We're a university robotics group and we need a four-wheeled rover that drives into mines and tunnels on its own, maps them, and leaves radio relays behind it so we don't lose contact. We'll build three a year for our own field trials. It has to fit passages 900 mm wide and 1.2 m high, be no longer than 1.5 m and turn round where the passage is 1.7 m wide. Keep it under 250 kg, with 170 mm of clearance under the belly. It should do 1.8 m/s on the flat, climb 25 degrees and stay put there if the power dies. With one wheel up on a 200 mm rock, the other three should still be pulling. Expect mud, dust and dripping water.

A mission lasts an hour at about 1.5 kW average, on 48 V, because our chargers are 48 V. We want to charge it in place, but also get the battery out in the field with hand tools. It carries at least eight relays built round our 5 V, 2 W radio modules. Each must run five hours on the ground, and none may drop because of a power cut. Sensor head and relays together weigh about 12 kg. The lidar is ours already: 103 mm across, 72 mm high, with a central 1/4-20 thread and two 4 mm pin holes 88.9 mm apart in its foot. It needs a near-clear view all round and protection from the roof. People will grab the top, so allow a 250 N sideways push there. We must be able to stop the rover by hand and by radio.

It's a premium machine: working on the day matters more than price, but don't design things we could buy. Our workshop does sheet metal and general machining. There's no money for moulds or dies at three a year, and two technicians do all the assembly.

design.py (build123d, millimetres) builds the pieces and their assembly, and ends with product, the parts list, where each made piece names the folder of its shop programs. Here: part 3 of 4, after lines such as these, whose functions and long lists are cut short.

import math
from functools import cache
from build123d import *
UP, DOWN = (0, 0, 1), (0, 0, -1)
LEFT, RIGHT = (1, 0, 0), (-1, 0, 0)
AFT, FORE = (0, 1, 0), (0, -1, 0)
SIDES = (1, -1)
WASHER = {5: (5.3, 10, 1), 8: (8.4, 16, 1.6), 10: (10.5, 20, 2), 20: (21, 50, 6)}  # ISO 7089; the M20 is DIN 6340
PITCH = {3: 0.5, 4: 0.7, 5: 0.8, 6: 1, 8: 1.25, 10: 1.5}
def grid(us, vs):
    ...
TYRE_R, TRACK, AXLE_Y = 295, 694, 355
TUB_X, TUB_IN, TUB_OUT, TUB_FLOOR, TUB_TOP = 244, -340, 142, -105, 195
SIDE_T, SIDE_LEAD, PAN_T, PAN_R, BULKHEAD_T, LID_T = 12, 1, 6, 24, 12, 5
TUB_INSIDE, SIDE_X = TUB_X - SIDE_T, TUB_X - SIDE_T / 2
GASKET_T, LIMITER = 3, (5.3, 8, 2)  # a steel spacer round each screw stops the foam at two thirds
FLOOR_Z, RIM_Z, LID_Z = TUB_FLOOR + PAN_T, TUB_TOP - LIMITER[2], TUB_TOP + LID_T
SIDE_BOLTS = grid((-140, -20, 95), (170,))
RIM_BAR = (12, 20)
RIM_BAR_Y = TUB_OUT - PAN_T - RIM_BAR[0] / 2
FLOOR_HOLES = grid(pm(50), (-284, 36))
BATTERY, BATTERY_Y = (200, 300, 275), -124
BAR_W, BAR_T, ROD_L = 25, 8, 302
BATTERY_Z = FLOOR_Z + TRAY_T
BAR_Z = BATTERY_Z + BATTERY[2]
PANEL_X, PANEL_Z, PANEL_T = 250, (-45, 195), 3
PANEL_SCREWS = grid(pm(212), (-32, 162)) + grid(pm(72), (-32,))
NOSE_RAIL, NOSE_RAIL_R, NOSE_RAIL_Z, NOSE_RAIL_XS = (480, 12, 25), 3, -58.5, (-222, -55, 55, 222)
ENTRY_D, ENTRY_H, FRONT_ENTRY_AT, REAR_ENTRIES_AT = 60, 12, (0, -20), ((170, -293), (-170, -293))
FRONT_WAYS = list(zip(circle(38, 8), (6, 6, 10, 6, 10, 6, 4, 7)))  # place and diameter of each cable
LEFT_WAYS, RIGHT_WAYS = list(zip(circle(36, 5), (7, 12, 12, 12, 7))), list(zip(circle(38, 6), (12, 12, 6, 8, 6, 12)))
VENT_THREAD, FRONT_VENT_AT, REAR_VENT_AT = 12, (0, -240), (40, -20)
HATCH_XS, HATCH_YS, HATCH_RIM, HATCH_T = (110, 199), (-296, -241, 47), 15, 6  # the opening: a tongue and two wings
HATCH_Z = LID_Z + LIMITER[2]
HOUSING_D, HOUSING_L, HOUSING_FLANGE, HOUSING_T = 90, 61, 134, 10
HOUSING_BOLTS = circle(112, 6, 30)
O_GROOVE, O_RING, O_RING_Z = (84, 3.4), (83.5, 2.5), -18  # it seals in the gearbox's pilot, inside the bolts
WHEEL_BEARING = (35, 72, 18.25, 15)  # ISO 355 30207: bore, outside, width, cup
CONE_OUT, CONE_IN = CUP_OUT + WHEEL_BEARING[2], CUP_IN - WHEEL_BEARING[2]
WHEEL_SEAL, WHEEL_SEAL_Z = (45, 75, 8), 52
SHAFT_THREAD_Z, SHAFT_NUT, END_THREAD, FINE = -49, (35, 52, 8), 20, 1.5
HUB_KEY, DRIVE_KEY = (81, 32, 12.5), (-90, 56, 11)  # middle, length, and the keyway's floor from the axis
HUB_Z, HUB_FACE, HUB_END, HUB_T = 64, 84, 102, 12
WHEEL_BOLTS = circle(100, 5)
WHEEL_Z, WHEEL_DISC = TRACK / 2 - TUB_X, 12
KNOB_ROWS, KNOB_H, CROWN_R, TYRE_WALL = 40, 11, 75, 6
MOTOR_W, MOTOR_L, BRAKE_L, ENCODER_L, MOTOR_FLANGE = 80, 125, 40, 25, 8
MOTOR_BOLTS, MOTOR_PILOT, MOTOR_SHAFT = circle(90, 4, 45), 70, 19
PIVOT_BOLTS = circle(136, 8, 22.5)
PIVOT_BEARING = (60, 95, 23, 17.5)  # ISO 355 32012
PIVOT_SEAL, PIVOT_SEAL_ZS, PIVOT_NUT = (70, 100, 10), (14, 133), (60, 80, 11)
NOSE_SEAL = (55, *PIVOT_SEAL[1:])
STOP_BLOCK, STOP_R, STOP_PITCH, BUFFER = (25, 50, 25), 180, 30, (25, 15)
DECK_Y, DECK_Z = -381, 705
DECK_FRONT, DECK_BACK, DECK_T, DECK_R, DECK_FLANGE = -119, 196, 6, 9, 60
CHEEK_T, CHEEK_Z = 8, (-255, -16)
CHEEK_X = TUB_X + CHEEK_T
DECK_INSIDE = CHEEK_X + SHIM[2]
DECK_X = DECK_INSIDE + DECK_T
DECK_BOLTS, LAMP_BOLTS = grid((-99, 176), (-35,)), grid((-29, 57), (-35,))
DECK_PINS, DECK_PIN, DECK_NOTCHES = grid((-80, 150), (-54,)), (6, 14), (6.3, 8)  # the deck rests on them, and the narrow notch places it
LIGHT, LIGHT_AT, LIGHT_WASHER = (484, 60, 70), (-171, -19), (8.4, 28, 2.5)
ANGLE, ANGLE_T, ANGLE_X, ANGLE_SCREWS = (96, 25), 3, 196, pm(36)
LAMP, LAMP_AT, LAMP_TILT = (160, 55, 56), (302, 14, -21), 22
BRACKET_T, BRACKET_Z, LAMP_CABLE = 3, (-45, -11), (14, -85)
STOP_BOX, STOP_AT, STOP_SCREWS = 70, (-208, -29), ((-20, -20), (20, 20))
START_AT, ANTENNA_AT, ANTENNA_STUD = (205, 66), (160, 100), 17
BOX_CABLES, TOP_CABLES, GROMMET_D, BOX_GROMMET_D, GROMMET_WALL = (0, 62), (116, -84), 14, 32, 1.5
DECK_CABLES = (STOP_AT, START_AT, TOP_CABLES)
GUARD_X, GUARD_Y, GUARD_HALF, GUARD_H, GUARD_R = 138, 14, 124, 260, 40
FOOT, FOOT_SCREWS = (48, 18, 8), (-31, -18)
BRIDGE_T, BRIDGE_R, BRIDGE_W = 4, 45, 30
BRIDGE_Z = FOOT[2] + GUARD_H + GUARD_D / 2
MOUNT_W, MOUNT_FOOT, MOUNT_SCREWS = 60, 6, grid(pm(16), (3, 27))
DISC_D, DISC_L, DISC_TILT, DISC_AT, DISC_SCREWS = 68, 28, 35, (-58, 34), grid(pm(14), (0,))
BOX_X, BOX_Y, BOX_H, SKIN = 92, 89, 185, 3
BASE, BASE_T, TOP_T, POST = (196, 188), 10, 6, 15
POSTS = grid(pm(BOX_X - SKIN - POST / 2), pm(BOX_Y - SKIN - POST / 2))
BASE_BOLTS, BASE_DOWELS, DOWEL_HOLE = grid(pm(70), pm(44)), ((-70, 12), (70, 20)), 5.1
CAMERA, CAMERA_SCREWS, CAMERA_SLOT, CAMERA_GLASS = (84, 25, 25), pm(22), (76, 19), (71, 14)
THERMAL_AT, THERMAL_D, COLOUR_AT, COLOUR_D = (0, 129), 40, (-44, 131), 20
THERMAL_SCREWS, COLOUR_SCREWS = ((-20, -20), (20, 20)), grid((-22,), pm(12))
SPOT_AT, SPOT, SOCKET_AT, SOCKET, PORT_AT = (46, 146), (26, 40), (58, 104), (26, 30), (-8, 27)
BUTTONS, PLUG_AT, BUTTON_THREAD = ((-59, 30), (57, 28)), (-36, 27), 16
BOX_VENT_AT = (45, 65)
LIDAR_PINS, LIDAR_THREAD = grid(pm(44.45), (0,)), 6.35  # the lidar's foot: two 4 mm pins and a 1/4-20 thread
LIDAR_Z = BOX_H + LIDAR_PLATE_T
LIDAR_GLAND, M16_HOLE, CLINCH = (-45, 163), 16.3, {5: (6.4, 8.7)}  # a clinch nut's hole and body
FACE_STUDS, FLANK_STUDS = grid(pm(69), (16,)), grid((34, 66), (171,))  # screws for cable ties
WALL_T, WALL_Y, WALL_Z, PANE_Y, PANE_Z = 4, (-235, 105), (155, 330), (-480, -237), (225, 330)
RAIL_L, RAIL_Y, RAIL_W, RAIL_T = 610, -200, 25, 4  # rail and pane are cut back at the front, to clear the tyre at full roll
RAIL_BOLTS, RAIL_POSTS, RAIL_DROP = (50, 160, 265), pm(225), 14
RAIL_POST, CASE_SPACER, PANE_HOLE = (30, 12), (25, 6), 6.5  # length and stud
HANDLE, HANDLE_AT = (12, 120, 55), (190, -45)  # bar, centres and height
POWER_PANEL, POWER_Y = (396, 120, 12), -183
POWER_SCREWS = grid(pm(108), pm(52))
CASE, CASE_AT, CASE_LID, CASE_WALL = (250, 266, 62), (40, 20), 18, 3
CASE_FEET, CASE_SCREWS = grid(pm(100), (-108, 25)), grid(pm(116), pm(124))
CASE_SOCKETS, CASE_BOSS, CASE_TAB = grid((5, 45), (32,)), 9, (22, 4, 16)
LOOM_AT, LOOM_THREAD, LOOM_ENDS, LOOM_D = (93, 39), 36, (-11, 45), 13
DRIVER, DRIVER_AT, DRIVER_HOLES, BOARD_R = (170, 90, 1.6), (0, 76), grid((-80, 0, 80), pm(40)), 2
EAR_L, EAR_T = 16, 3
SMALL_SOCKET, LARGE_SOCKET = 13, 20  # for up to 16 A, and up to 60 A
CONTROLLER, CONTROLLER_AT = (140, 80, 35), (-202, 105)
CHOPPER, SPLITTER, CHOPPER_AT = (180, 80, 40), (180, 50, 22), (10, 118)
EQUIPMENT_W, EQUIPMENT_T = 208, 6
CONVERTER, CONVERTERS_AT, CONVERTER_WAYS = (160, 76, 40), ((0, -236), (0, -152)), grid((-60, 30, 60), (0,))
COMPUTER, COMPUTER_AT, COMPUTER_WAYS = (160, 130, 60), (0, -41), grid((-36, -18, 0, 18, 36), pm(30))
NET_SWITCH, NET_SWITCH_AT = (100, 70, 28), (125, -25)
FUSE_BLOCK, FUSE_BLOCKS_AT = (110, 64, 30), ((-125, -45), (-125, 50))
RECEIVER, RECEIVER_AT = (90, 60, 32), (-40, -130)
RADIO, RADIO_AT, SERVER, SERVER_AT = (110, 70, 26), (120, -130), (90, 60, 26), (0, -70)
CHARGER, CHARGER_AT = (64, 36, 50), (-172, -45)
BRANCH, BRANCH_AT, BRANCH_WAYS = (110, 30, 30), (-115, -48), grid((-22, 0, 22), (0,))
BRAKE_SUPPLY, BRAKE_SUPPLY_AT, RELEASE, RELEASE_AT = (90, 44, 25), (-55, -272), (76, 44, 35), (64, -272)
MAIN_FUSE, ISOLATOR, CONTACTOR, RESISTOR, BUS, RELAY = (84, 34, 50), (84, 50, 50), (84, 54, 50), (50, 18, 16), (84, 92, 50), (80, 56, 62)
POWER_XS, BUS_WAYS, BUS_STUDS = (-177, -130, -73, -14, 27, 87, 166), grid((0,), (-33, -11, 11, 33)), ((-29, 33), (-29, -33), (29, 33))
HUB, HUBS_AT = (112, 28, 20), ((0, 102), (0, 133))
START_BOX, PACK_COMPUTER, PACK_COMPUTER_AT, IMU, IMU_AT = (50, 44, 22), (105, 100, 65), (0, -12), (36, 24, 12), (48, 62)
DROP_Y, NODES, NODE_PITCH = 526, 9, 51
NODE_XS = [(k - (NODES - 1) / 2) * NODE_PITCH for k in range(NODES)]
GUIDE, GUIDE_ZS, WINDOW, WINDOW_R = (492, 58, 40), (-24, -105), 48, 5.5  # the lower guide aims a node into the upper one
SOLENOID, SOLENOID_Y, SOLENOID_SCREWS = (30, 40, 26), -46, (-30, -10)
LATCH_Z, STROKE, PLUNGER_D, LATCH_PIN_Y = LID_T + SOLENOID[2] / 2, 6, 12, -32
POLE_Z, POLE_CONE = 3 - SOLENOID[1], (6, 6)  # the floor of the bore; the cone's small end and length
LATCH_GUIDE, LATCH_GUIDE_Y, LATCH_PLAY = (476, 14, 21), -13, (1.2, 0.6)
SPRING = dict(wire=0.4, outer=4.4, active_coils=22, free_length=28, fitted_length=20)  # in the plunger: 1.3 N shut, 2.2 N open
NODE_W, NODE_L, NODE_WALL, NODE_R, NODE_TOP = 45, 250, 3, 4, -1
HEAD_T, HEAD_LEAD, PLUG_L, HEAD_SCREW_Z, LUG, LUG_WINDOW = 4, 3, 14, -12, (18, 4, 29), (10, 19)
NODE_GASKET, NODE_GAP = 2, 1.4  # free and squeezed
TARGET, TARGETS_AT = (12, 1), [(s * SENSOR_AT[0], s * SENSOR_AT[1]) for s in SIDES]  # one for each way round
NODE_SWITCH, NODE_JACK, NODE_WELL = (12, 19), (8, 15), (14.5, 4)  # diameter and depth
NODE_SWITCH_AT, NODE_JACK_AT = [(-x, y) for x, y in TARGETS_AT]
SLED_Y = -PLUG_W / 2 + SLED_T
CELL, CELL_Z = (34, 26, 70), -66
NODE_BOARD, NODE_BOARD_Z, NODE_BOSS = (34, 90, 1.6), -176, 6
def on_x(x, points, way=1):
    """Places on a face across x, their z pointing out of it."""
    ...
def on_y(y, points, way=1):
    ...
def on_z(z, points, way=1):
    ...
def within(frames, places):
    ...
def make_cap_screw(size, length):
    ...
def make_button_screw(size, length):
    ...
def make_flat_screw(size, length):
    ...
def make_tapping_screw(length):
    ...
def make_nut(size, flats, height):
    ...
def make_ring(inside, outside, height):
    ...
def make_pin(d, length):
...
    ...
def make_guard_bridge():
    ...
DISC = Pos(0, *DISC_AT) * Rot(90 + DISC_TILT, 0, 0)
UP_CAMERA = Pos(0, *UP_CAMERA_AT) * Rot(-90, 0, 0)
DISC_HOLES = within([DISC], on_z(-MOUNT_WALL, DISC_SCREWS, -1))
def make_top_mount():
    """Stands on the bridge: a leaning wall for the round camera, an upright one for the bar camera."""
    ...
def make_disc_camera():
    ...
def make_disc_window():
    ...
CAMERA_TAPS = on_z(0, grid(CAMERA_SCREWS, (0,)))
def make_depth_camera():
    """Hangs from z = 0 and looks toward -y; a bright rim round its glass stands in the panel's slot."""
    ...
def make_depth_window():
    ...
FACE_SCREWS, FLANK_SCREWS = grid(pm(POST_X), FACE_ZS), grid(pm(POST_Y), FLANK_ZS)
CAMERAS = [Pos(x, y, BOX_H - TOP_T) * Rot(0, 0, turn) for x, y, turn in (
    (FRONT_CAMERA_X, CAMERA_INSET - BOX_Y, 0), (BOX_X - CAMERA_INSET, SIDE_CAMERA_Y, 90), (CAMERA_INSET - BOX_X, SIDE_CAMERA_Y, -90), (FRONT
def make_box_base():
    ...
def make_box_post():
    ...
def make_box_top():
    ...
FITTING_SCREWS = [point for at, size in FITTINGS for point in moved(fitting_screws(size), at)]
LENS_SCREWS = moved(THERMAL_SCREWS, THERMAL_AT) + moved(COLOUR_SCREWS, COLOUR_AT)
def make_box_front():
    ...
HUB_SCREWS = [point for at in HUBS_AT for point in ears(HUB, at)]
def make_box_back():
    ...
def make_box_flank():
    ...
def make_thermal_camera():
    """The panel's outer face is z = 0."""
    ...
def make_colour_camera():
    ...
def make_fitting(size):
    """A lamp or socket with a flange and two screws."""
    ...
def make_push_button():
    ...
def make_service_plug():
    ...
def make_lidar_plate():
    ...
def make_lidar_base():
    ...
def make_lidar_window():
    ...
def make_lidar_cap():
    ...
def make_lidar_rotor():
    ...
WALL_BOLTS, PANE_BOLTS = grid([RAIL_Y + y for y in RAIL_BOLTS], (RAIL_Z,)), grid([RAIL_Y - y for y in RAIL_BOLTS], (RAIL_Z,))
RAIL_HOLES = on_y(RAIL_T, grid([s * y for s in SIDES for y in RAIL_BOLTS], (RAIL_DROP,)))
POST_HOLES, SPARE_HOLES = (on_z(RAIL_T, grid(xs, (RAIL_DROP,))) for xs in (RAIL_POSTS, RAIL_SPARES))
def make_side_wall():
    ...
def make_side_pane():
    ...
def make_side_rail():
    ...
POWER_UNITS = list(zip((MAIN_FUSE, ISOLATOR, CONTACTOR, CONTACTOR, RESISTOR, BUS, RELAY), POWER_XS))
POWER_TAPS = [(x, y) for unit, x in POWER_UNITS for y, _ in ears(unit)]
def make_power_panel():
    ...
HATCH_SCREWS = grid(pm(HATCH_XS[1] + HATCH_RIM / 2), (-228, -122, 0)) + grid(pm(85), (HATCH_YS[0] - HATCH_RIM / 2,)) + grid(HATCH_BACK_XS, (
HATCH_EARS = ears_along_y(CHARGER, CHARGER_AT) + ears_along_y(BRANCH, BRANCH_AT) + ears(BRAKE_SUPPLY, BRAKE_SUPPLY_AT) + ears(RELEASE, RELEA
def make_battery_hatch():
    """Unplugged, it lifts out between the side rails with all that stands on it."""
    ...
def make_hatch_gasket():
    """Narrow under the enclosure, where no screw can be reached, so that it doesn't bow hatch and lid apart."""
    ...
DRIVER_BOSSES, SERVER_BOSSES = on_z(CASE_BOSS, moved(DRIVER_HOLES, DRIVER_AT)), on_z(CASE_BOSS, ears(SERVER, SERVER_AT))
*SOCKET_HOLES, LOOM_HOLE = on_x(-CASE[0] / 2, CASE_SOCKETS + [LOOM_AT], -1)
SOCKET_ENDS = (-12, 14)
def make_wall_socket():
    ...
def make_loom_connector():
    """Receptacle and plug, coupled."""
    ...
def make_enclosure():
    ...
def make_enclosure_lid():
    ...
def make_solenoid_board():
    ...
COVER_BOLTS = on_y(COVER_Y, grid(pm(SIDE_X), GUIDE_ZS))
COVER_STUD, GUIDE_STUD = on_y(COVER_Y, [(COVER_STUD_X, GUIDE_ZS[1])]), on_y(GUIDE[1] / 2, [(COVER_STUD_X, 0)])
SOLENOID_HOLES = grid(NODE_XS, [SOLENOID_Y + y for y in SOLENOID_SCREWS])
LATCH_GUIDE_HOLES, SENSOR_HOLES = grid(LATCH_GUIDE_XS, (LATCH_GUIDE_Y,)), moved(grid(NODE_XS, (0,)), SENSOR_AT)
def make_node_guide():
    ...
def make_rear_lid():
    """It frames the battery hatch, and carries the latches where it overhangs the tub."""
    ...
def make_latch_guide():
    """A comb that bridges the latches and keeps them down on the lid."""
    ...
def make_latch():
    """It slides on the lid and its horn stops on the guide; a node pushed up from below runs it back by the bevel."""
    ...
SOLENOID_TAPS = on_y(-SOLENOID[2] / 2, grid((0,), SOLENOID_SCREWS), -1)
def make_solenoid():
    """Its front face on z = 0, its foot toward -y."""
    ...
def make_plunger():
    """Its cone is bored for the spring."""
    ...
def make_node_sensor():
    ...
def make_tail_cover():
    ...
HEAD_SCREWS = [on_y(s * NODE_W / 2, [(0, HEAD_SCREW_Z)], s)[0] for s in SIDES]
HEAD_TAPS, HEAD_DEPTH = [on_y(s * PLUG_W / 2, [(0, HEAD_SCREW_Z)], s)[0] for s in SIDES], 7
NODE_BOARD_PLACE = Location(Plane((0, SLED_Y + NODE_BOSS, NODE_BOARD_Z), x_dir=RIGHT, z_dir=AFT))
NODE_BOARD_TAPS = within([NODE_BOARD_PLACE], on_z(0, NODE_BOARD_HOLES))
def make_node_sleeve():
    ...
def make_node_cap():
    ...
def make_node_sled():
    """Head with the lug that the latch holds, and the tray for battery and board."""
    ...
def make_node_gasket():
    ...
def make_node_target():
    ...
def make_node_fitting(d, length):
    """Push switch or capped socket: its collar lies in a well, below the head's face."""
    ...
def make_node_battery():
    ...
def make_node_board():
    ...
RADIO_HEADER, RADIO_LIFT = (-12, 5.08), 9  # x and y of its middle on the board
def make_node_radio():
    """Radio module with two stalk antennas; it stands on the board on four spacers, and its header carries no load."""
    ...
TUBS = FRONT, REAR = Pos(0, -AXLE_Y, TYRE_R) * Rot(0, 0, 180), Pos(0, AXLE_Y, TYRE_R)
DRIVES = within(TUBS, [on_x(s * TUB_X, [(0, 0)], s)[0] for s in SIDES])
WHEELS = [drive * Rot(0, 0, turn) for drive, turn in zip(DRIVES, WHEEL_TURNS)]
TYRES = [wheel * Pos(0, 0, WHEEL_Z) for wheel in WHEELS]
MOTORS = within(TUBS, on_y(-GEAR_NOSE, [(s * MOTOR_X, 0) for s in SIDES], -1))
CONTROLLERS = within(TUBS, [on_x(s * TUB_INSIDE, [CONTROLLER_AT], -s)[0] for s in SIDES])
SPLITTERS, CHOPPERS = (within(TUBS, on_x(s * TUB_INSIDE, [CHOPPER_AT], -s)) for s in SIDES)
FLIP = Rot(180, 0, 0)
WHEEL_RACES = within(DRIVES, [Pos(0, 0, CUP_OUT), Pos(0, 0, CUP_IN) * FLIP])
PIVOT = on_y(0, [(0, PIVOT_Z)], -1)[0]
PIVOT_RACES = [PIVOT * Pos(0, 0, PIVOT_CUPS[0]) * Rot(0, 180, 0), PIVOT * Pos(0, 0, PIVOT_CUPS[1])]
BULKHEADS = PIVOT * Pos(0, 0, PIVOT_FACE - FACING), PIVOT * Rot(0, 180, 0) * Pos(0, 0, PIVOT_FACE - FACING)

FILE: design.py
BLOCKS = [wall * place * Pos(0, 0, -STOP_BLOCK[2] / 2) for wall, place in zip(BULKHEADS[:1] + BULKHEADS, STOPS + [DOG])]
EQUIPMENT = FRONT * Pos(0, 0, FLOOR_Z + EQUIPMENT_T)
FRONT_LID, REAR_LID = (tub * Pos(0, 0, LID_Z) for tub in TUBS)
DECK = Pos(0, DECK_Y, DECK_Z)
ANGLES = [DECK * Pos(s * ANGLE_X, DECK_FRONT) for s in SIDES]
LAMP_BRACKETS = [DECK * Pos(s * DECK_X, LAMP_AT[1]) * Rot(0, 0, 90 - 90 * s) for s in SIDES]
LAMPS = [bracket * Pos(LAMP_AT[0] - DECK_X, 0, LAMP_AT[2]) * Rot(0, 0, 90) * Rot(-LAMP_TILT, 0, 0) for bracket in LAMP_BRACKETS]
MOUNT = DECK * Pos(0, 0, BRIDGE_Z + BRIDGE_T)
FACE, BACK = DECK * on_y(-BOX_Y, [(0, 0)], -1)[0], DECK * Rot(0, 0, 180) * on_y(-BOX_Y, [(0, 0)], -1)[0]
FLANKS = [DECK * on_x(x, [(0, 0)])[0] for x in (BOX_X, SKIN - BOX_X)]
HUBS = within([BACK], on_z(-SKIN, HUBS_AT, -1))
ALL_CAMERAS = [*within([DECK], CAMERAS), MOUNT * UP_CAMERA]
LIDAR = DECK * Pos(0, 0, LIDAR_Z)
RAILS = [REAR * Location(Plane((s * TUB_X, RAIL_Y, WALL_Z[1]), x_dir=(0, -s, 0), z_dir=DOWN)) for s in SIDES]
HATCH = REAR * Pos(0, 0, HATCH_Z + HATCH_T)
POWER = HATCH * Pos(0, POWER_Y, POWER_PANEL[2])
SWITCHGEAR = [POWER * Pos(x, 0) * Rot(0, 0, 90) for unit, x in POWER_UNITS]
ENCLOSURE = HATCH * Pos(*CASE_AT, CASE_SPACER[0])
DROPPER = Pos(0, DROP_Y, TYRE_R + TUB_TOP)
SLOTS = [DROPPER * Pos(x, 0) for x in NODE_XS]
SOLENOIDS = [slot * Location(Plane((0, SOLENOID_Y, LATCH_Z), x_dir=RIGHT, z_dir=AFT)) for slot in SLOTS]
HEADS = [slot * Pos(0, 0, NODE_TOP) for slot in SLOTS]


def ear_screws(frames, unit):
    return within(frames, on_z(EAR_T, ears(unit)))


def both_sides(frame, x, points):
    return within([frame], [place for s in SIDES for place in on_x(s * x, points, s)])


def over_washers(seats, size):
    return within(seats, [Pos(0, 0, WASHER[size][2])])


def each(places, make, *sizes):
    piece = make(*sizes)
    return [place * piece for place in places]


if __name__ == "__main__":
    cap, button, flat = make_cap_screw, make_button_screw, make_flat_screw
    converters = [EQUIPMENT * Pos(*at) for at in CONVERTERS_AT]
    computer, net_switch = EQUIPMENT * Pos(*COMPUTER_AT), FRONT_LID * Pos(*NET_SWITCH_AT)
    fuse_blocks, receiver, radio = [FRONT_LID * Pos(*at) for at in FUSE_BLOCKS_AT], FRONT_LID * Pos(*RECEIVER_AT), FRONT_LID * Pos(*RADIO_AT)
    light, stop_box, start_box = DECK * Pos(0, *LIGHT_AT), DECK * Pos(*STOP_AT), DECK * Pos(*START_AT)
    pack_computer, imu = DECK * Pos(*PACK_COMPUTER_AT, BASE_T), DECK * Pos(*IMU_AT, BASE_T)
    server, brake_supply, release = ENCLOSURE * Pos(*SERVER_AT, CASE_BOSS), HATCH * Pos(*BRAKE_SUPPLY_AT), HATCH * Pos(*RELEASE_AT)
    charger, branch = (HATCH * Pos(*at) * Rot(0, 0, 90) for at in (CHARGER_AT, BRANCH_AT))
    entries, antenna = [FRONT_LID * Pos(*FRONT_ENTRY_AT), *within([REAR_LID], on_z(0, REAR_ENTRIES_AT))], DECK * Pos(*ANTENNA_AT)
    angle_bolts = [angle * angle_bolt(s)[0] for angle, s in zip(ANGLES, SIDES)]
    pivot_seats, stop_seats = within(BULKHEADS, on_z(BULKHEAD_T, PIVOT_BOLTS)), within(BLOCKS, on_z(STOP_BLOCK[2] / 2 + BULKHEAD_T, STOP_HOLES))
    housing_seats, wheel_seats = within(DRIVES, on_z(HOUSING_T, HOUSING_BOLTS)), within(WHEELS, on_z(HUB_FACE + WHEEL_DISC, WHEEL_BOLTS))
    case_seats, wall_sockets, gland = within([ENCLOSURE], on_z(CASE_WALL, CASE_FEET)), within([ENCLOSURE], SOCKET_HOLES), BACK * Pos(*LIDAR_GLAND)
    assembly = Compound(children=[
        *each([tub * Pos(s * SIDE_X, 0) for tub in TUBS for s in SIDES], make_tub_side),  # Tub side
        FRONT * make_nose_pan(),  # Nose pan-1
        REAR * make_tail_pan(),  # Tail pan-1
        BULKHEADS[0] * make_front_bulkhead(),  # Front bulkhead-1
        BULKHEADS[1] * make_rear_bulkhead(),  # Rear bulkhead-1
        *each(within(TUBS, [Pos(0, RIM_BAR_Y, RIM_Z - RIM_BAR[1] / 2)]), make_rim_bar),  # Rim bar
        *each(within(TUBS, [Pos(0, 0, RIM_Z)]), make_tub_gasket),  # Tub gasket
        *each(within(TUBS, on_z(RIM_Z, LID_SCREWS)), make_ring, *LIMITER),  # Lid spacer
        FRONT * Pos(0, 0, TUB_TOP) * make_front_lid(),  # Front lid-1
        REAR * Pos(0, 0, TUB_TOP) * make_rear_lid(),  # Rear lid-1
        entries[0] * make_cable_entry(FRONT_WAYS),  # Front cable entry-1
        entries[1] * make_cable_entry(LEFT_WAYS),  # Left cable entry-1
        entries[2] * make_cable_entry(RIGHT_WAYS),  # Right cable entry-1
        *each([FRONT_LID * Pos(*FRONT_VENT_AT), HATCH * Pos(*REAR_VENT_AT), DECK * Pos(*BOX_VENT_AT, BOX_H)], make_vent),  # Vent plug
        *each(within([REAR_LID], on_z(-LID_T, HATCH_SCREWS, -1)), make_clinch_nut, 5),  # Hatch nut
        REAR_LID * make_hatch_gasket(),  # Hatch gasket-1
        *each(within([REAR_LID], on_z(0, HATCH_SCREWS)), make_ring, *LIMITER),  # Hatch spacer
        REAR * Pos(0, 0, HATCH_Z) * make_battery_hatch(),  # Battery hatch-1
        *each(within([HATCH], on_z(0, HATCH_SCREWS)), button, 5, 16),  # Hatch screw, nylon patch
        HATCH * Pos(*HANDLE_AT) * make_handle(),  # Lid handle-1
        *each(within([HATCH * Pos(*HANDLE_AT)], on_z(-HATCH_T, HANDLE_ENDS, -1)), button, 5, 16),  # Handle screw, thread lock
        *each(within([FRONT_LID], on_z(0, LID_SCREWS)), button, 5, 16),  # Front lid screw, thread lock
        *each(within([REAR_LID], on_z(0, LID_SCREWS)), button, 5, 16),  # Rear lid screw, thread lock
        FRONT * Pos(0, TUB_OUT) * make_nose_panel(),  # Nose panel-1
        *each(within([FRONT], on_y(TUB_OUT + PANEL_T, PANEL_SCREWS)), button, 5, 10),  # Nose panel screw, thread lock
        FRONT * Pos(0, TUB_OUT + NOSE_RAIL[1] / 2, NOSE_RAIL_Z) * make_nose_rail(),  # Nose rail-1
        *each(within([FRONT * Pos(0, TUB_OUT + NOSE_RAIL[1] / 2, NOSE_RAIL_Z)], NOSE_RAIL_HOLES), button, 5, 18),  # Nose rail screw, thread lock
        PIVOT * make_pivot_spindle(),  # Pivot spindle-1
        PIVOT * make_pivot_housing(),  # Pivot housing-1
        *each(PIVOT_RACES, make_cup, *PIVOT_BEARING),  # Pivot bearing cup
        *each(PIVOT_RACES, make_cone, *PIVOT_BEARING),  # Pivot bearing cone
        PIVOT * Pos(0, 0, PIVOT_SEAL_ZS[0]) * FLIP * make_lip_seal(*PIVOT_SEAL),  # Pivot seal-1
        PIVOT * Pos(0, 0, PIVOT_SEAL_ZS[1]) * make_lip_seal(*NOSE_SEAL),  # Pivot front seal-1
        PIVOT * Pos(0, 0, PIVOT_CONES[1]) * make_shaft_nut(*PIVOT_NUT),  # Pivot locknut-1
        PIVOT * Pos(0, 0, SPINDLE_START + 3) * make_cable_grip(),  # Pivot cable grommet-1
        *each(pivot_seats, make_ring, *WASHER[8]),  # Pivot washer
        *each(over_washers(pivot_seats, 8), cap, 8, 25),  # Pivot bolt, thread lock
        *each(BLOCKS, make_stop_block),  # Stop block
        *each(stop_seats, make_ring, *WASHER[8]),  # Stop washer
        *each(over_washers(stop_seats, 8), cap, 8, 25),  # Stop bolt, thread lock
        *each([place * on_x(-s * STOP_BLOCK[0] / 2, [(0, 0)], -s)[0] for place, s in zip(BLOCKS, SIDES)], make_buffer),  # Buffer
        *each(DRIVES, make_bearing_housing),  # Bearing housing
        *each(within(DRIVES, [Pos(0, 0, O_RING_Z)]), make_o_ring),  # Housing O-ring
        *each(housing_seats, make_ring, *WASHER[8]),  # Housing washer
        *each(over_washers(housing_seats, 8), cap, 8, 35),  # Housing bolt, thread lock
        *each(WHEEL_RACES, make_cup, *WHEEL_BEARING),  # Wheel bearing cup
        *each(WHEEL_RACES, make_cone, *WHEEL_BEARING),  # Wheel bearing cone
        *each(within(DRIVES, [Pos(0, 0, WHEEL_SEAL_Z)]), make_lip_seal, *WHEEL_SEAL),  # Wheel seal
        *each(WHEELS, make_wheel_shaft),  # Wheel shaft
        *each(within(WHEELS, [Pos(0, 0, CONE_IN) * FLIP]), make_shaft_nut, *SHAFT_NUT),  # Bearing locknut
        *each(within(WHEELS, [Pos(0, 0, DRIVE_KEY[0])]), make_key, *DRIVE_KEY[1:]),  # Drive key
        *each(within(WHEELS, [Pos(0, 0, HUB_KEY[0])]), make_key, *HUB_KEY[1:]),  # Hub key
        *each(WHEELS, make_hub),  # Hub
        *each(within(WHEELS, [Pos(0, 0, HUB_END)]), make_ring, *WASHER[20]),  # Hub washer
        *each(within(WHEELS, [Pos(0, 0, HUB_END + WASHER[20][2])]), make_nut, END_THREAD, 30, 24),  # Hub locknut
        *each(TYRES, make_wheel),  # Wheel
        *each(within(TYRES, [Rot(0, 0, -90 / KNOB_ROWS)]), make_tyre),  # Tyre
        *each(TYRES, make_inner_tube),  # Inner tube
        *each(wheel_seats, make_ring, *WASHER[10]),  # Wheel washer
        *each(over_washers(wheel_seats, 10), cap, 10, 25),  # Wheel bolt, thread lock
        *each(DRIVES, make_gearbox_case),  # Gearbox case

        *each(WHEELS, make_gearbox_output),  # Gearbox output
        *each(MOTORS, make_gearbox_input),  # Gearbox input
        *each(MOTORS, make_motor_stator),  # Motor stator
        *each(MOTORS, make_motor_rotor),  # Motor rotor
        *each(within(MOTORS, [Pos(0, 0, MOTOR_L)]), make_motor_brake),  # Motor brake
        *each(within(MOTORS, [Pos(0, 0, MOTOR_L + BRAKE_L)]), make_motor_encoder),  # Motor encoder
        *each(within(MOTORS, on_z(MOTOR_FLANGE, MOTOR_BOLTS)), cap, 6, 20),  # Motor bolt, thread lock
        *each(CONTROLLERS, make_controller),  # Motor controller
        *each(ear_screws(CONTROLLERS, CONTROLLER), button, 5, 12),  # Controller screw, thread lock
        *each(SPLITTERS, make_small_unit, SPLITTER, 6),  # Stop splitter
        *each(CHOPPERS, make_chopper),  # Brake chopper
        *each(ear_screws([unit for pair in zip(SPLITTERS, CHOPPERS) for unit in pair], CHOPPER), button, 5, 12),  # Wall unit screw, thread lock
        REAR * Pos(0, 0, FLOOR_Z) * make_battery_tray(),  # Battery tray-1
        REAR * Pos(0, BATTERY_Y, BATTERY_Z) * make_battery(),  # Battery-1
        *each(within([REAR], on_z(TUB_FLOOR + ROD_L, FLOOR_HOLES)), make_tie_rod),  # Tie rod
        *each(within([REAR], on_z(BATTERY_Z, FLOOR_HOLES)), make_nut, 6, 10, 5.2),  # Tray nut, thread lock
        *each([REAR * Pos(x, 0, BAR_Z + BAR_T / 2) for x, y in FLOOR_HOLES[::2]], make_battery_bar),  # Battery bar
        *each(within([REAR], on_z(BAR_Z + BAR_T, FLOOR_HOLES)), make_nut, 6, 10, 7),  # Battery locknut
        FRONT * Pos(0, 0, FLOOR_Z) * make_equipment_plate(),  # Equipment plate-1
        *each(within([EQUIPMENT], on_z(0, FLOOR_HOLES)), button, 6, 12),  # Equipment screw, thread lock
        *each(converters, make_converter),  # Converter
        computer * make_computer(COMPUTER),  # Drive computer-1
        *each(ear_screws(converters, CONVERTER) + ear_screws([computer], COMPUTER), button, 5, 8),  # Converter screw, thread lock
        net_switch * make_small_unit(NET_SWITCH, 5),  # Network switch-1
        *each(fuse_blocks, make_fuse_block),  # Fuse block
        receiver * make_small_unit(RECEIVER, 5),  # Stop receiver-1
        radio * make_small_unit(RADIO, 3),  # Mesh radio-1
        *each(within([FRONT_LID], on_z(EAR_T, FRONT_LID_TAPS)), button, 5, 8),  # Bay screw, nylon patch
        *each([DECK * Pos(s * (TUB_X + CHEEK_T / 2), 0) for s in SIDES], make_cheek),  # Cheek
        *each(both_sides(DECK, CHEEK_X, CHEEK_BOLTS), button, 8, 20),  # Cheek bolt, thread lock
        DECK * make_deck(),  # Deck-1
        *each(within([DECK], on_x(CHEEK_X, DECK_BOLTS + LAMP_BOLTS) + on_x(-DECK_INSIDE, DECK_BOLTS + LAMP_BOLTS)), make_shim),  # Deck shim
        *each(both_sides(DECK, DECK_X - DECK_PIN[1], DECK_PINS), make_pin, *DECK_PIN),  # Deck dowel
        *each(both_sides(DECK, DECK_X, DECK_BOLTS), button, 6, 16),  # Deck bolt, thread lock
        *each(within([DECK], on_z(-DECK_T, DECK_CABLES)) + both_sides(DECK, TUB_X, [LAMP_CABLE]), make_grommet, GROMMET_D, CHEEK_T),  # Grommet
        DECK * Pos(*BOX_CABLES, -DECK_T) * make_box_grommet(),  # Box grommet-1
        ANGLES[0] * make_left_deck_angle(),  # Left deck angle-1
        ANGLES[1] * make_right_deck_angle(),  # Right deck angle-1
        *each(angle_bolts, button, 5, 12),  # Angle bolt
        *each(within(angle_bolts, [Pos(0, 0, -ANGLE_T) * FLIP]), make_nut, 5, 8, 6.2),  # Angle locknut
        *each(within([DECK], on_z(ANGLE_T, ANGLE_HOLES)), button, 5, 10),  # Angle screw, thread lock
        light * make_light_bar(),  # Light bar-1
        light * make_light_lens(),  # Light bar lens-1
        *each(within([light], LIGHT_ENDS), make_ring, *LIGHT_WASHER),  # Light bar washer
        *each(both_sides(DECK, CHEEK_X, [LIGHT_AT]), button, 8, 25),  # Light bar bolt, thread lock
        *each(LAMP_BRACKETS, make_lamp_bracket),  # Lamp bracket
        *each(both_sides(DECK, DECK_X + BRACKET_T, LAMP_BOLTS), button, 6, 20),  # Bracket bolt, thread lock
        *each(LAMPS, make_side_lamp),  # Side lamp
        *each(LAMPS, make_side_lens),  # Side lamp lens
        *each(within(LAMPS, [end * Pos(0, 0, BRACKET_T) for end in LAMP_ENDS]), button, 6, 12),  # Lamp bolt, thread lock
        stop_box * make_stop_box(),  # Stop box-1
        stop_box * make_stop_lid(),  # Stop box lid-1
        stop_box * make_stop_button(),  # Emergency stop button-1
        *each(within([stop_box], on_z(-DECK_T, STOP_SCREWS, -1)), button, 5, 16),  # Stop box screw, nylon patch
        start_box * make_start_box(),  # Reset box-1
        start_box * make_start_button(),  # Reset button-1
        *each(ear_screws([start_box], START_BOX), button, 5, 10),  # Reset box screw, nylon patch
        antenna * make_antenna(),  # Antenna-1
        antenna * Pos(0, 0, -DECK_T) * FLIP * make_nut(8, 13, 9.2),  # Antenna locknut-1
        *each(within([DECK], FEET), make_guard_foot),  # Guard foot
        *each([DECK * Pos(s * GUARD_X, GUARD_Y, FOOT[2]) for s in SIDES], make_guard_hoop),  # Guard hoop
        DECK * Pos(0, 0, BRIDGE_Z) * make_guard_bridge(),  # Guard bridge-1
        *each(within(within([DECK], FEET), on_z(FOOT[2], FOOT_HOLES)), button, 5, 14),  # Guard screw, thread lock
        MOUNT * make_top_mount(),  # Top mount-1
        *each(within([MOUNT], on_z(MOUNT_FOOT, MOUNT_SCREWS)), button, 4, 10),  # Mount screw, thread lock
        MOUNT * DISC * make_disc_camera(),  # Round camera-1
        MOUNT * DISC * make_disc_window(),  # Round camera window-1
        *each(within([MOUNT], DISC_HOLES), button, 4, 12),  # Round camera screw, nylon patch
        *each(ALL_CAMERAS, make_depth_camera),  # Depth camera
        *each(ALL_CAMERAS, make_depth_window),  # Depth camera window
        *each(within(ALL_CAMERAS, on_z(TOP_T, grid(CAMERA_SCREWS, (0,)))), button, 4, 12),  # Camera screw, nylon patch
        DECK * make_box_base(),  # Box base-1
        *each(within([DECK], on_z(-DECK_T, BASE_BOLTS, -1)), button, 6, 16),  # Box bolt, thread lock
        *each(within([DECK], on_z(-DECK_T, BASE_DOWELS)), make_pin, 5, 16),  # Box dowel
        *each(within([DECK], on_z(BASE_T, POSTS)), make_box_post),  # Box post
        *each(within([DECK], on_z(0, POSTS, -1)), flat, 5, 20),  # Post screw, thread lock
        DECK * Pos(0, 0, BOX_H - TOP_T) * make_box_top(),  # Box top-1
        *each(within([DECK], on_z(BOX_H, POSTS)), button, 5, 16),  # Box top screw, thread lock
        FACE * make_box_front(),  # Box front-1
        BACK * make_box_back(),  # Box back-1
        *each(FLANKS, make_box_flank),  # Box flank
        *each(within([FACE, BACK], on_z(0, FACE_SCREWS)) + both_sides(DECK, BOX_X, FLANK_SCREWS), button, 4, 10),  # Panel screw, thread lock
        *each(within([FACE], on_z(0, FACE_STUDS)) + both_sides(DECK, BOX_X, FLANK_STUDS), button, 3, 6),  # Tie screw, thread lock
        FACE * Pos(*THERMAL_AT) * make_thermal_camera(),  # Thermal camera-1
        FACE * Pos(*COLOUR_AT) * make_colour_camera(),  # Colour camera-1
        *each(within([FACE], on_z(0, LENS_SCREWS)), button, 3, 8),  # Lens screw, thread lock
        FACE * Pos(*SPOT_AT) * make_fitting(SPOT),  # Spot lamp-1
        *each(within([FACE], on_z(0, [SOCKET_AT, PORT_AT])), make_fitting, SOCKET),  # Data socket
        *each(within([FACE], on_z(3, FITTING_SCREWS)), button, 3, 6),  # Fitting screw, nylon patch
        *each(within([FACE], on_z(0, BUTTONS)), make_push_button),  # Push button
        FACE * Pos(*PLUG_AT) * make_service_plug(),  # Service socket-1
        *each(within([FACE], on_z(-SKIN, BUTTONS + (PLUG_AT,), -1)), make_nut, BUTTON_THREAD, 19, 3),  # Panel nut
        pack_computer * make_computer(PACK_COMPUTER),  # Sensor computer-1
        imu * make_imu(),  # Inertial unit-1
        *each(ear_screws([pack_computer], PACK_COMPUTER) + ear_screws([imu], IMU), button, 5, 10),  # Pack screw, thread lock
        HUBS[0] * make_small_unit(HUB, 7),  # Head distributor-1
        HUBS[1] * make_small_unit(HUB, 7),  # USB hub-1
        *each(within([BACK], on_z(0, HUB_SCREWS)), button, 5, 14),  # Back screw
        *each(ear_screws(HUBS, HUB), make_nut, 5, 8, 6.2),  # Back locknut
        DECK * Pos(0, 0, BOX_H) * make_lidar_plate(),  # Lidar plate-1
        *each(within([DECK], on_z(BOX_H - TOP_T, LIDAR_PINS)), make_pin, 4, 16),  # Lidar dowel
        LIDAR * make_lidar_base(),  # Lidar base-1
        LIDAR * make_lidar_window(),  # Lidar window-1
        LIDAR * make_lidar_cap(),  # Lidar cap-1
        LIDAR * make_lidar_rotor(),  # Lidar rotor-1
        DECK * Pos(0, 0, BOX_H - TOP_T) * FLIP * cap(LIDAR_THREAD, 19),  # Lidar screw, thread lock-1
        gland * make_gland(),  # Cable gland-1
        wall_sockets[0] * make_wall_socket(),  # Ethernet socket-1
        wall_sockets[1] * make_wall_socket(),  # Supply socket-1
        *each(within([gland, *wall_sockets], [Pos(0, 0, -SKIN) * FLIP]), make_nut, 16, 22, 5),  # Gland nut
        ENCLOSURE * LOOM_HOLE * make_loom_connector(),  # Loom connector-1
        ENCLOSURE * LOOM_HOLE * Pos(0, 0, -CASE_WALL) * FLIP * make_shaft_nut(LOOM_THREAD, 45, 5),  # Loom connector nut-1
        *each([REAR * Pos(s * (TUB_X + WALL_T / 2), 0) for s in SIDES], make_side_wall),  # Side wall
        *each(both_sides(REAR, TUB_X + WALL_T, SIDE_BOLTS), button, 8, 16),  # Wall bolt, thread lock
        *each([REAR * on_x(x, [(0, 0)])[0] for x in (TUB_X, -TUB_X - WALL_T)], make_side_pane),  # Side pane
        *each(RAILS, make_side_rail),  # Side rail
        *each(both_sides(REAR, TUB_X + WALL_T, WALL_BOLTS + PANE_BOLTS), button, 5, 16),  # Rail screw
        *each(within(RAILS, RAIL_HOLES), make_nut, 5, 8, 6.2),  # Rail locknut
        *each(within(RAILS, on_z(0, grid(RAIL_POSTS, (RAIL_DROP,)), -1)), make_spacer, *RAIL_POST),  # Rail post
        *each(within(RAILS, POST_HOLES), make_nut, 5, 8, 6.2),  # Post locknut
        POWER * Pos(0, 0, -POWER_PANEL[2]) * make_power_panel(),  # Power panel-1
        *each(within([POWER], on_z(0, POWER_SCREWS)), button, 5, 18),  # Power panel screw, nylon patch
        SWITCHGEAR[0] * make_switchgear(MAIN_FUSE, 4),  # Main fuse-1
        SWITCHGEAR[1] * make_isolator(),  # Isolator switch-1
        *each(SWITCHGEAR[2:4], make_switchgear, CONTACTOR, 10, [(0, 0)], SMALL_SOCKET),  # Contactor
        SWITCHGEAR[4] * make_resistor(),  # Precharge resistor-1
        SWITCHGEAR[5] * make_switchgear(BUS, 4, BUS_WAYS, poles=BUS_STUDS),  # Bus block-1
        SWITCHGEAR[6] * make_small_unit(RELAY, 5),  # Safety relay-1
        *each(within([POWER], on_z(EAR_T, POWER_TAPS)), button, 5, 14),  # Switchgear screw, nylon patch
        charger * make_charging_socket(),  # Charging socket-1
        branch * make_switchgear(BRANCH, 4, BRANCH_WAYS),  # Branch fuses-1
        brake_supply * make_small_unit(BRAKE_SUPPLY, 2),  # Brake supply-1
        release * make_release_switch(),  # Brake release switch-1
        *each(within([HATCH], on_z(EAR_T, HATCH_EARS)), button, 5, 8),  # Socket screw, nylon patch
        *each(within([ENCLOSURE], on_z(-CASE_SPACER[0], CASE_FEET)), make_spacer, *CASE_SPACER),  # Enclosure spacer
        ENCLOSURE * make_enclosure(),  # Enclosure-1
        *each(case_seats, make_ring, *WASHER[5]),  # Sealing washer
        *each(over_washers(case_seats, 5), button, 5, 10),  # Enclosure screw, nylon patch
        ENCLOSURE * Pos(*DRIVER_AT, CASE_BOSS) * make_solenoid_board(),  # Solenoid board-1
        *each(within([ENCLOSURE * Pos(0, 0, DRIVER[2])], DRIVER_BOSSES), button, 3, 8),  # Board screw, nylon patch
        server * make_serial_server(),  # Serial server-1
        *each(ear_screws([server], SERVER), button, 5, 10),  # Server screw, nylon patch
        ENCLOSURE * Pos(0, 0, CASE[2]) * make_enclosure_lid(),  # Enclosure lid-1
        *each(within([ENCLOSURE], on_z(CASE[2] + 6, CASE_SCREWS)), button, 4, 16),  # Enclosure lid screw, nylon patch
        *each([DROPPER * Pos(0, 0, z) for z in GUIDE_ZS], make_node_guide),  # Node guide
        DROPPER * Pos(0, LATCH_GUIDE_Y, LID_T) * make_latch_guide(),  # Latch guide-1
        *each(within([DROPPER], on_z(LID_T + LATCH_GUIDE[2], LATCH_GUIDE_HOLES)), button, 4, 25),  # Latch guide screw, thread lock
        *each(SOLENOIDS, make_solenoid),  # Solenoid
        *each(within([DROPPER], on_z(0, SOLENOID_HOLES, -1)), button, 3, 8),  # Solenoid screw, thread lock
        *each(SOLENOIDS, make_plunger),  # Solenoid plunger
        *each(within(SOLENOIDS, [Pos(0, 0, POLE_Z)]), make_ring, SPRING["outer"] - 2 * SPRING["wire"], SPRING["outer"], SPRING["fitted_length"]),  # Latch spring
        *each(within(SLOTS, [Pos(0, 0, LATCH_Z)]), make_latch),  # Latch
        *each(within(SLOTS, on_x(-PLUNGER_D / 2, [(LATCH_PIN_Y, LATCH_Z)])), make_pin, 3, PLUNGER_D),  # Latch pin
        *each(within([DROPPER], on_z(LID_T, SENSOR_HOLES)), make_node_sensor),  # Node sensor
        DROPPER * make_tail_cover(),  # Tail cover-1
        *each(within([DROPPER], COVER_BOLTS), cap, 5, 70),  # Dropper bolt, nylon patch
        DROPPER * COVER_STUD[0] * make_tapping_screw(9.5),  # Cover screw-1
        *each(HEADS, make_node_sled),  # Node sled
        *each(HEADS, make_node_sleeve),  # Node sleeve
        *each(within(HEADS, [Pos(0, 0, -HEAD_T - NODE_GASKET)]), make_node_gasket),  # Node gasket
        *each(within(HEADS, on_z(0, TARGETS_AT)), make_node_target),  # Node target
        *each(within(HEADS, on_z(-NODE_WELL[1], [NODE_SWITCH_AT])), make_node_fitting, *NODE_SWITCH),  # Node switch
        *each(within(HEADS, on_z(-NODE_WELL[1], [NODE_JACK_AT])), make_node_fitting, *NODE_JACK),  # Node charge socket
        *each(within(HEADS, [Pos(0, 0, -NODE_L)]), make_node_cap),  # Node cap
        *each(within(HEADS, HEAD_TAPS), make_insert),  # Node insert
        *each(within(HEADS, HEAD_SCREWS), flat, 3, 8),  # Node screw, nylon patch
        *each(within(HEADS, [Pos(0, SLED_Y + CELL[1] / 2, CELL_Z)]), make_node_battery),  # Node battery
        *each(within(HEADS, [NODE_BOARD_PLACE]), make_node_board),  # Node board
        *each(within(HEADS, [place * Pos(0, 0, RADIO_LIFT + 2 * NODE_BOARD[2]) for place in NODE_BOARD_TAPS]), make_tapping_screw, 19),  # Node board screw
        *each(within(HEADS, [NODE_BOARD_PLACE * Pos(0, 0, NODE_BOARD[2])]), make_node_radio),  # Node radio
    ])

    # ---- The parts list
    def made(material, finish, *names):
        return {name: {"folder": name.lower().replace(" ", "_"), "material": material, "finish": finish} for name in names}

    def standard(size, *names, **more):
        return {name: {"bought": size, **more} for name in names}

    def threads(places, d, depth, pitch=None, male=False):
        return [{"male": male, "d": d, "pitch": pitch or PITCH[d], "from": list(place.position), "to": list((place * Pos(0, 0, -depth)).position)} for place in places]

    def unit(title, parts, material="aluminium"):
        """A bought unit: each of its parts with finish, grams and tapped holes."""
        return {name: {"bought": title, "finish": finish, "material": material, "grams": grams, **({"threads": sum(taps, [])} if taps else {})} for name, (finish, grams, *taps) in parts.items()}

    SHEET, BAR, BLACK, BARE, DARK = "aluminium 5052-H32", "aluminium 6061-T6", "#1c1c1e paint", "aluminium", "#202022 plastic"
    HERE = [Location()]
    pieces = {
        **made(SHEET, BLACK, "Tub side", "Nose pan", "Tail pan", "Front bulkhead", "Rear bulkhead", "Front lid", "Battery hatch", "Cheek", "Deck", "Lamp bracket"),
        **made(SHEET, "black anodised aluminium", "Rear lid"),
        **made(BAR, BLACK, "Rim bar"),
        **made("foam", "black rubber", "Tub gasket", "Hatch gasket", "Node gasket"),  # closed-cell EPDM
        **made(SHEET, "#3a3a3c paint", "Side wall"),
        **made(SHEET, "white paint", "Nose panel", "Tail cover"),
        **made(SHEET, BARE, "Battery tray", "Equipment plate"),
        **made(SHEET, "anodised aluminium", "Box front", "Box back", "Box flank"),
        **made(BAR, BARE, "Nose rail", "Battery bar", "Stop block", "Box base", "Box post", "Lidar plate", "Side rail"),
        **made(BAR, "anodised aluminium", "Latch guide", "Box top"),
        **made(BAR, "black anodised aluminium", "Bearing housing"),
        **made("aluminium 6063-T6", BARE, "Left deck angle", "Right deck angle"),
        **made("alloy steel 42CrMo4", "zinc steel", "Wheel shaft"),
        **made("steel C45", "zinc steel", "Hub", "Pivot spindle", "Pivot housing"),
        **made("structural steel S355", "#38342f paint", "Guard hoop", "Guard foot", "Guard bridge"),
        **made("stainless steel 304", "stainless steel", "Latch", "Latch spring"),
        **made("acetal (POM)", DARK, "Node guide"),
        **made("PA12", DARK, "Top mount", "Node cap"),
        **made("PA12", "#c8c8c4 plastic", "Node sled"),
        **made("PVC", "#6f7a5c plastic", "Node sleeve"),
        **made("PC", "clear", "Side pane"),
        **made("phenolic laminate", "#5a3a22 plastic", "Power panel"),
        **made("FR4", "green", "Solenoid board", "Node board"),
        **standard("TAPPING 2.9x9.5", "Cover screw"),
        **standard("TAPPING 2.9x19", "Node board screw"),
        **standard("INSERT M3x4", "Node insert"),
        **standard("CLINCH M5", "Hatch nut"),
        **standard("ISO7380 M3x6", "Fitting screw, nylon patch"),
        **standard("ISO7380 M3x6", "Tie screw, thread lock", finish="stainless steel"),
        **standard("ISO7380 M3x8", "Board screw, nylon patch", "Lens screw, thread lock", "Solenoid screw, thread lock"),
        **standard("ISO7380 M4x10", "Mount screw, thread lock", "Panel screw, thread lock", finish="stainless steel"),
        **standard("ISO7380 M4x12", "Round camera screw, nylon patch", "Camera screw, nylon patch"),
        **standard("ISO7380 M4x16", "Enclosure lid screw, nylon patch"),
        **standard("ISO7380 M4x25", "Latch guide screw, thread lock"),
        **standard("ISO7380 M5x8", "Converter screw, thread lock", "Bay screw, nylon patch", "Socket screw, nylon patch"),
        **standard("ISO7380 M5x10", "Nose panel screw, thread lock", "Angle screw, thread lock", "Reset box screw, nylon patch", "Pack screw, thread lock"),
        **standard("ISO7380 M5x10", "Server screw, nylon patch", "Enclosure screw, nylon patch"),
        **standard("ISO7380 M5x12", "Angle bolt", finish="stainless steel"),
        **standard("ISO7380 M5x12", "Controller screw, thread lock", "Wall unit screw, thread lock"),
        **standard("ISO7380 M5x14", "Guard screw, thread lock", "Switchgear screw, nylon patch", "Back screw"),
        **standard("ISO7380 M5x16", "Box top screw, thread lock", "Rail screw", finish="stainless steel"),
        **standard("ISO7380 M5x16", "Front lid screw, thread lock", "Rear lid screw, thread lock", "Hatch screw, nylon patch", "Handle screw, thread lock", "Stop box screw, nylon patch"),
        **standard("ISO7380 M5x18", "Nose rail screw, thread lock", "Power panel screw, nylon patch"),
        **standard("ISO7380 M6x12", "Equipment screw, thread lock", "Lamp bolt, thread lock"),
        **standard("ISO7380 M6x16", "Deck bolt, thread lock", "Box bolt, thread lock"),
        **standard("ISO7380 M6x20", "Bracket bolt, thread lock"),
        **standard("ISO7380 M8x16", "Wall bolt, thread lock"),
        **standard("ISO7380 M8x20", "Cheek bolt, thread lock"),
        **standard("ISO7380 M8x25", "Light bar bolt, thread lock"),
        **standard("ISO4762 M5x70", "Dropper bolt, nylon patch"),
        **standard("ISO4762 M6x20", "Motor bolt, thread lock"),
        **standard("ISO4762 M8x25", "Pivot bolt, thread lock", "Stop bolt, thread lock"),
        **standard("ISO4762 M8x35", "Housing bolt, thread lock"),
        "Wheel bolt, thread lock": {"bought": "ISO4762 M10x25", "finish": "blackened steel"},
        **standard("ISO10642 M3x8", "Node screw, nylon patch"),
        **standard("ISO10642 M5x20", "Post screw, thread lock"),
        **standard("ISO7040 M5", "Rail locknut", "Post locknut", "Angle locknut", "Back locknut"),
        **standard("ISO7040 M8", "Antenna locknut"),
        **standard("ISO7040 M6", "Battery locknut"),
        **standard("ISO4032 M6", "Tray nut, thread lock"),
        **standard("ISO10511 M20x1.5", "Hub locknut"),
        **standard("NYLON M5", "Sealing washer"),
        **standard("ISO7089 M8", "Pivot washer", "Stop washer", "Housing washer"),
        **standard("ISO7089 M10", "Wheel washer"),
        **standard(f"ROD M6x{ROD_L}", "Tie rod"),
        **standard("ISO2338 4x16", "Lidar dowel"),
        **standard("ISO2338 5x16", "Box dowel"),
        **standard("ISO2338 6x14", "Deck dowel"),
        **standard("ORING 83.5x2.5", "Housing O-ring"),
        **standard("GLAND M16", "Cable gland"),
        **unit("1/4-20 UNC x 3/4 socket cap screw", {"Lidar screw, thread lock": ("steel", 6, threads(HERE, LIDAR_THREAD, 19, 1.27, True))}, "steel"),
        **unit("hardened washer DIN 6340, 21 x 50 x 6", {"Hub washer": ("blackened steel", 76)}, "steel C45"),
        **unit("spacer ring 5.3 x 8 x 2", {"Lid spacer": ("steel", 0.4), "Hatch spacer": ("steel", 0.4)}, "stainless steel 304"),
        **unit("slotted shim 24 x 24 for M6, from a set of 0.1 to 2 mm", {"Deck shim": ("steel", 3.6)}, "stainless steel 304"),
        **unit("membrane vent plug M12 x 1.5 with seal, IP67", {"Vent plug": (DARK, 3, threads(HERE, VENT_THREAD, 10, FINE, True))}, "PA6"),
        **unit("hexagon spacer M5 x 30, 12 mm stud", {"Rail post": ("steel", 18, threads(HERE, 5, RAIL_POST[1], male=True), threads(on_z(RAIL_POST[0], [(0, 0)]), 5, 12))}, "steel"),
        **unit("hexagon spacer M5 x 25, 6 mm stud", {"Enclosure spacer": ("steel", 14, threads(HERE, 5, CASE_SPACER[1], male=True), threads(on_z(CASE_SPACER[0], [(0, 0)]), 5, 12))}, "steel"),
        **unit("slotted spring pin ISO 8752 3 x 12", {"Latch pin": ("steel", 0.4)}, "spring steel"),
        **unit("panel nut M16 x 1", {"Panel nut": ("steel", 3, threads(on_z(0, [(0, 0)], -1), BUTTON_THREAD, 3, 1))}, "stainless steel 304"),
        **unit("locknut M16 x 1.5 for a cable gland", {"Gland nut": (DARK, 2, threads(on_z(0, [(0, 0)], -1), 16, 5, FINE))}, "PA6"),
        **unit("split rubber cable insert 44 mm, eight ways", {"Pivot cable grommet": ("black rubber", 19)}, "rubber EPDM"),
        **unit("taper roller bearing 30207, 35 x 72 x 18.25", {"Wheel bearing cup": ("steel", 110), "Wheel bearing cone": ("steel", 220)}, "bearing steel 100Cr6"),
        **unit("taper roller bearing 32012, 60 x 95 x 23", {"Pivot bearing cup": ("steel", 190), "Pivot bearing cone": ("steel", 400)}, "bearing steel 100Cr6"),
        **unit("double-lip shaft seal 45 x 75 x 8 NBR", {"Wheel seal": ("black rubber", 32)}, "rubber NBR"),
        **unit("double-lip shaft seal 70 x 100 x 10 NBR", {"Pivot seal": ("black rubber", 60)}, "rubber NBR"),
        **unit("double-lip shaft seal 55 x 100 x 10 NBR", {"Pivot front seal": ("black rubber", 75)}, "rubber NBR"),
        **unit("self-locking shaft nut M35 x 1.5", {"Bearing locknut": ("steel", 60, threads(on_z(0, [(0, 0)], -1), SHAFT_NUT[0], SHAFT_NUT[2], FINE))}, "steel"),
        **unit("self-locking shaft nut M60 x 2", {"Pivot locknut": ("steel", 170, threads(on_z(0, [(0, 0)], -1), PIVOT_NUT[0], PIVOT_NUT[2], 2))}, "steel"),
        **unit("parallel key DIN 6885 A 8 x 7 x 56", {"Drive key": ("steel", 24)}, "steel C45"),
        **unit("parallel key DIN 6885 A 8 x 7 x 32", {"Hub key": ("steel", 13)}, "steel C45"),
        **unit("rubber grommet for a 14 mm hole", {"Grommet": ("black rubber", 1)}, "rubber EPDM"),

        **unit("split rubber cable grommet for a 32 mm hole, four ways, IP65", {"Box grommet": ("black rubber", 15)}, "rubber EPDM"),
        **unit("rubber washer 8.4 x 28 x 2.5", {"Light bar washer": ("black rubber", 2)}, "rubber EPDM"),
        **unit("split rubber cable grommet 60 mm, eight ways, IP65", {"Front cable entry": ("black rubber", 36)}, "rubber EPDM"),
        **unit("split rubber cable grommet 60 mm, five ways, IP65", {"Left cable entry": ("black rubber", 35)}, "rubber EPDM"),
        **unit("split rubber cable grommet 60 mm, six ways, IP65", {"Right cable entry": ("black rubber", 35)}, "rubber EPDM"),
        **unit("polyurethane buffer 25 x 15, 90 Shore A, with M6 stud", {"Buffer": ("black rubber", 18, threads(HERE, 6, 15, male=True))}, "TPU"),
        **unit("cast aluminium motorcycle wheel 16 x 2.15, five spokes", {"Wheel": (BLACK, 4200)}),
        **unit("knobby motorcycle tyre 90/100-16", {"Tyre": ("#2e2c2a rubber", 3900)}, "rubber NR"),
        **unit("inner tube 90/100-16 with valve", {"Inner tube": ("black rubber", 800)}, "rubber"),
        **unit("right-angle hollow-shaft gearbox 45:1, 200 N m", {
            "Gearbox case": ("#6b7580 paint", 5200, threads(on_z(GEAR_FACE, HOUSING_BOLTS), 8, 18), threads(within([GEAR_INPUT], on_z(0, MOTOR_BOLTS)), 6, 15)),
            "Gearbox output": ("steel", 1400), "Gearbox input": ("steel", 400)}, "steel"),
        **unit("brushless servo motor 48 V 750 W 3000 rpm 2.4 N m with Hall sensors, 1024-line encoder and 4 N m spring brake with a 24 V coil", {
            "Motor stator": (BLACK, 2100), "Motor rotor": ("steel", 900), "Motor brake": ("steel", 700), "Motor encoder": (DARK, 100)}, "steel"),
        **unit("servo motor controller 48 V (80 at most) 25 A, 50 A peak, CAN, with safe torque off input and 1 A potential-free brake contact", {"Motor controller": ("#2c4a78 paint", 600)}),
        **unit("brake chopper for a 48 V bus, on at 60, with 4.7 ohm 750 W resistor and thermal cut-out", {"Brake chopper": (BARE, 800)}),
        **unit("junction box 24 V 4 A with two diode terminals, six sockets", {"Stop splitter": (DARK, 200)}, "PA6"),
        **unit("LiFePO4 battery 51.2 V 50 Ah 2560 Wh with protection board (BMS), thermistor, fuse and touch-proof plug-on poles", {"Battery": ("#2d4f8a paint", 27000)}, "steel"),
        **unit("DC-DC converter 48 V (36 to 75) to 12 V 30 A, fused", {"Converter": (BARE, 900)}),
        **unit("DC-DC converter 48 V (36 to 75) to 24 V 4 A, fused, IP67", {"Brake supply": (BARE, 250)}),
        **unit("fanless drive computer 12 V 35 W with CAN and two Ethernet ports", {"Drive computer": (BLACK, 1800)}),
        **unit("sensor computer 12 V 30 W, 8 cores, 32 GB, cooled through its base, up to 75 degrees C there", {"Sensor computer": (BLACK, 700)}),
        **unit("inertial unit 200 Hz 5 V", {"Inertial unit": ("#c8641e paint", 30)}),
        **unit("Ethernet switch 12 V 4 W, four ports, IP67", {"Network switch": ("#55585c paint", 300)}),
        **unit("blade fuse block 12 V 40 A, five ways, IP67", {"Fuse block": (DARK, 200)}, "PA6"),
        **unit("fused distributor 12 V 10 A, four ways, with two push-button inputs", {"Head distributor": (DARK, 80)}, "PA6"),
        **unit("USB 3 hub 5 V, six ports", {"USB hub": (BLACK, 80)}),
        **unit("safety-rated stop receiver 12 V, two channels, with Ethernet, for a hand transmitter on the same network, IP67", {"Stop receiver": (DARK, 250)}, "ABS"),
        **unit("stub antenna 2.4 GHz with M8 stud", {"Antenna": (DARK, 40, threads(HERE, 8, ANTENNA_STUD, male=True))}, "ASA"),
        **unit("mesh radio 12 V 8 W 2.4 GHz, IP67", {"Mesh radio": (BARE, 250)}),
        **unit("Ethernet to TTL serial server 12 V 2 W", {"Serial server": (BARE, 150)}),
        **unit("covered fuse holder with 150 A 80 V fuse", {"Main fuse": (DARK, 150)}, "PA6"),
        **unit("battery isolator switch 48 V 200 A", {"Isolator switch": ("#b02018 plastic", 250)}, "PA6"),
        **unit("sealed contactor 48 V 200 A, 24 V coil with suppressor", {"Contactor": (DARK, 450)}, "PA6"),
        **unit("sealed two-pole bus block 48 V 250 A, four ways with 40 A fuses", {"Bus block": (DARK, 500)}, "PA6"),
        **unit("two-pole charging socket 58 V 50 A with screw cap, IP67", {"Charging socket": ("#e0661c plastic", 120)}, "PC"),
        **unit("bow handle 12 x 120, M5", {"Lid handle": (BARE, 65, threads(on_z(0, HANDLE_ENDS, -1), 5, 12))}),
        **unit("sealed two-pole fuse box 80 V 60 A, three ways with 5 A, 20 A and 30 A fuses", {"Branch fuses": (DARK, 160)}, "PA6"),
        **unit("key changeover switch 24 V 5 A with capped inlet, IP67", {"Brake release switch": (DARK, 150)}, "PC"),
        **unit("precharge resistor 47 ohm 50 W", {"Precharge resistor": ("#b8963c paint", 35)}),
        **unit("two-channel safety relay 24 V, four 6 A contacts, with precharge timer, IP67", {"Safety relay": ("#2448d8 plastic", 300)}, "PA6"),
        **unit("two-row LED light bar 12 V 120 W", {"Light bar": (BLACK, 1900, threads(LIGHT_ENDS, 8, 18)), "Light bar lens": ("#eeeeee plastic", 120)}),
        **unit("LED work lamp 12 V 18 W", {"Side lamp": (BLACK, 520, threads(LAMP_ENDS, 6, 14)), "Side lamp lens": ("#8d857c plastic", 30)}),
        **unit("emergency stop station 24 V 3 A, two NC contacts", {
            "Stop box": (DARK, 110, threads(on_z(0, STOP_SCREWS, -1), 5, 12)), "Stop box lid": ("#f2d80c plastic", 50), "Emergency stop button": ("#d8261c plastic", 40)}, "PC"),
        **unit("reset button station 24 V 3 A", {"Reset box": ("#b4b2ac plastic", 50), "Reset button": ("#d8463c plastic", 8)}, "PC"),
        **unit("round depth camera USB 5 V", {"Round camera": (BARE, 90, threads(on_z(0, DISC_SCREWS, -1), 4, 8)), "Round camera window": ("#14121a plastic", 8)}),
        **unit("stereo depth camera 84 x 25 x 25 USB 5 V", {"Depth camera": (BARE, 66, threads(CAMERA_TAPS, 4, 8)), "Depth camera window": ("#14121a plastic", 5)}),
        **unit("thermal camera 640 x 512 USB 5 V with sealed lens", {"Thermal camera": (BLACK, 90, threads(on_z(-SKIN, THERMAL_SCREWS), 3, 6))}),
        **unit("colour camera with sealed fisheye lens USB 5 V", {"Colour camera": (BLACK, 40, threads(on_z(-SKIN, COLOUR_SCREWS), 3, 8))}),
        **unit("flange LED spot lamp 12 V 2 W, IP67", {"Spot lamp": (BARE, 15)}),
        **unit("flange data socket, IP67 when open", {"Data socket": (DARK, 15)}, "PA6"),
        **unit("push button M16 x 1, 24 V 2 A, IP67", {"Push button": ("#5a8fc8 paint", 14, threads(HERE, BUTTON_THREAD, 14, 1, True))}),
        **unit("service socket M16 x 1 with cap, IP67", {"Service socket": (DARK, 20, threads(HERE, BUTTON_THREAD, 12, 1, True))}, "PA6"),
        **unit("16-channel lidar scanner 12 V 8 W, 10 Hz, with motor and encoder", {
            "Lidar base": (BARE, 300, threads(on_z(0, [(0, 0)], -1), LIDAR_THREAD, 9, 1.27)), "Lidar window": ("#101c34 plastic", 50), "Lidar cap": (BARE, 130), "Lidar rotor": (BLACK, 350)}),
        **unit("polycarbonate enclosure 250 x 266 x 80 with vent", {
            "Enclosure": ("#8f949b plastic", 650, threads(on_z(CASE[2], CASE_SCREWS), 4, 14), threads(DRIVER_BOSSES, 3, 7), threads(SERVER_BOSSES, 5, 7.5))}, "PC"),
        **unit("lid for polycarbonate enclosure 250 x 266", {"Enclosure lid": ("#8f949b plastic", 380)}, "PC"),
        **unit("Ethernet bulkhead socket M16 x 1.5, IP67", {"Ethernet socket": ("steel", 20, threads(HERE, 16, -SOCKET_ENDS[0], FINE, True))}, "brass C360"),
        **unit("two-pole bulkhead socket M16 x 1.5, 12 A, IP67", {"Supply socket": ("steel", 20, threads(HERE, 16, -SOCKET_ENDS[0], FINE, True))}, "brass C360"),
        **unit("48-pole round bulkhead connector M36 x 1.5 with plug, 5 A a pole, IP67", {"Loom connector": (BARE, 110, threads(HERE, LOOM_THREAD, -LOOM_ENDS[0], FINE, True))}),
        **unit("slotted locknut M36 x 1.5", {"Loom connector nut": (BARE, 7, threads(on_z(0, [(0, 0)], -1), LOOM_THREAD, 5, FINE))}),
        **unit("pull solenoid 12 V 3 A at 10% duty, cone pole, 8 N at the start of a 6 mm stroke", {"Solenoid": ("zinc steel", 150, threads(SOLENOID_TAPS, 3, 5)), "Solenoid plunger": ("steel", 36)}, "steel"),
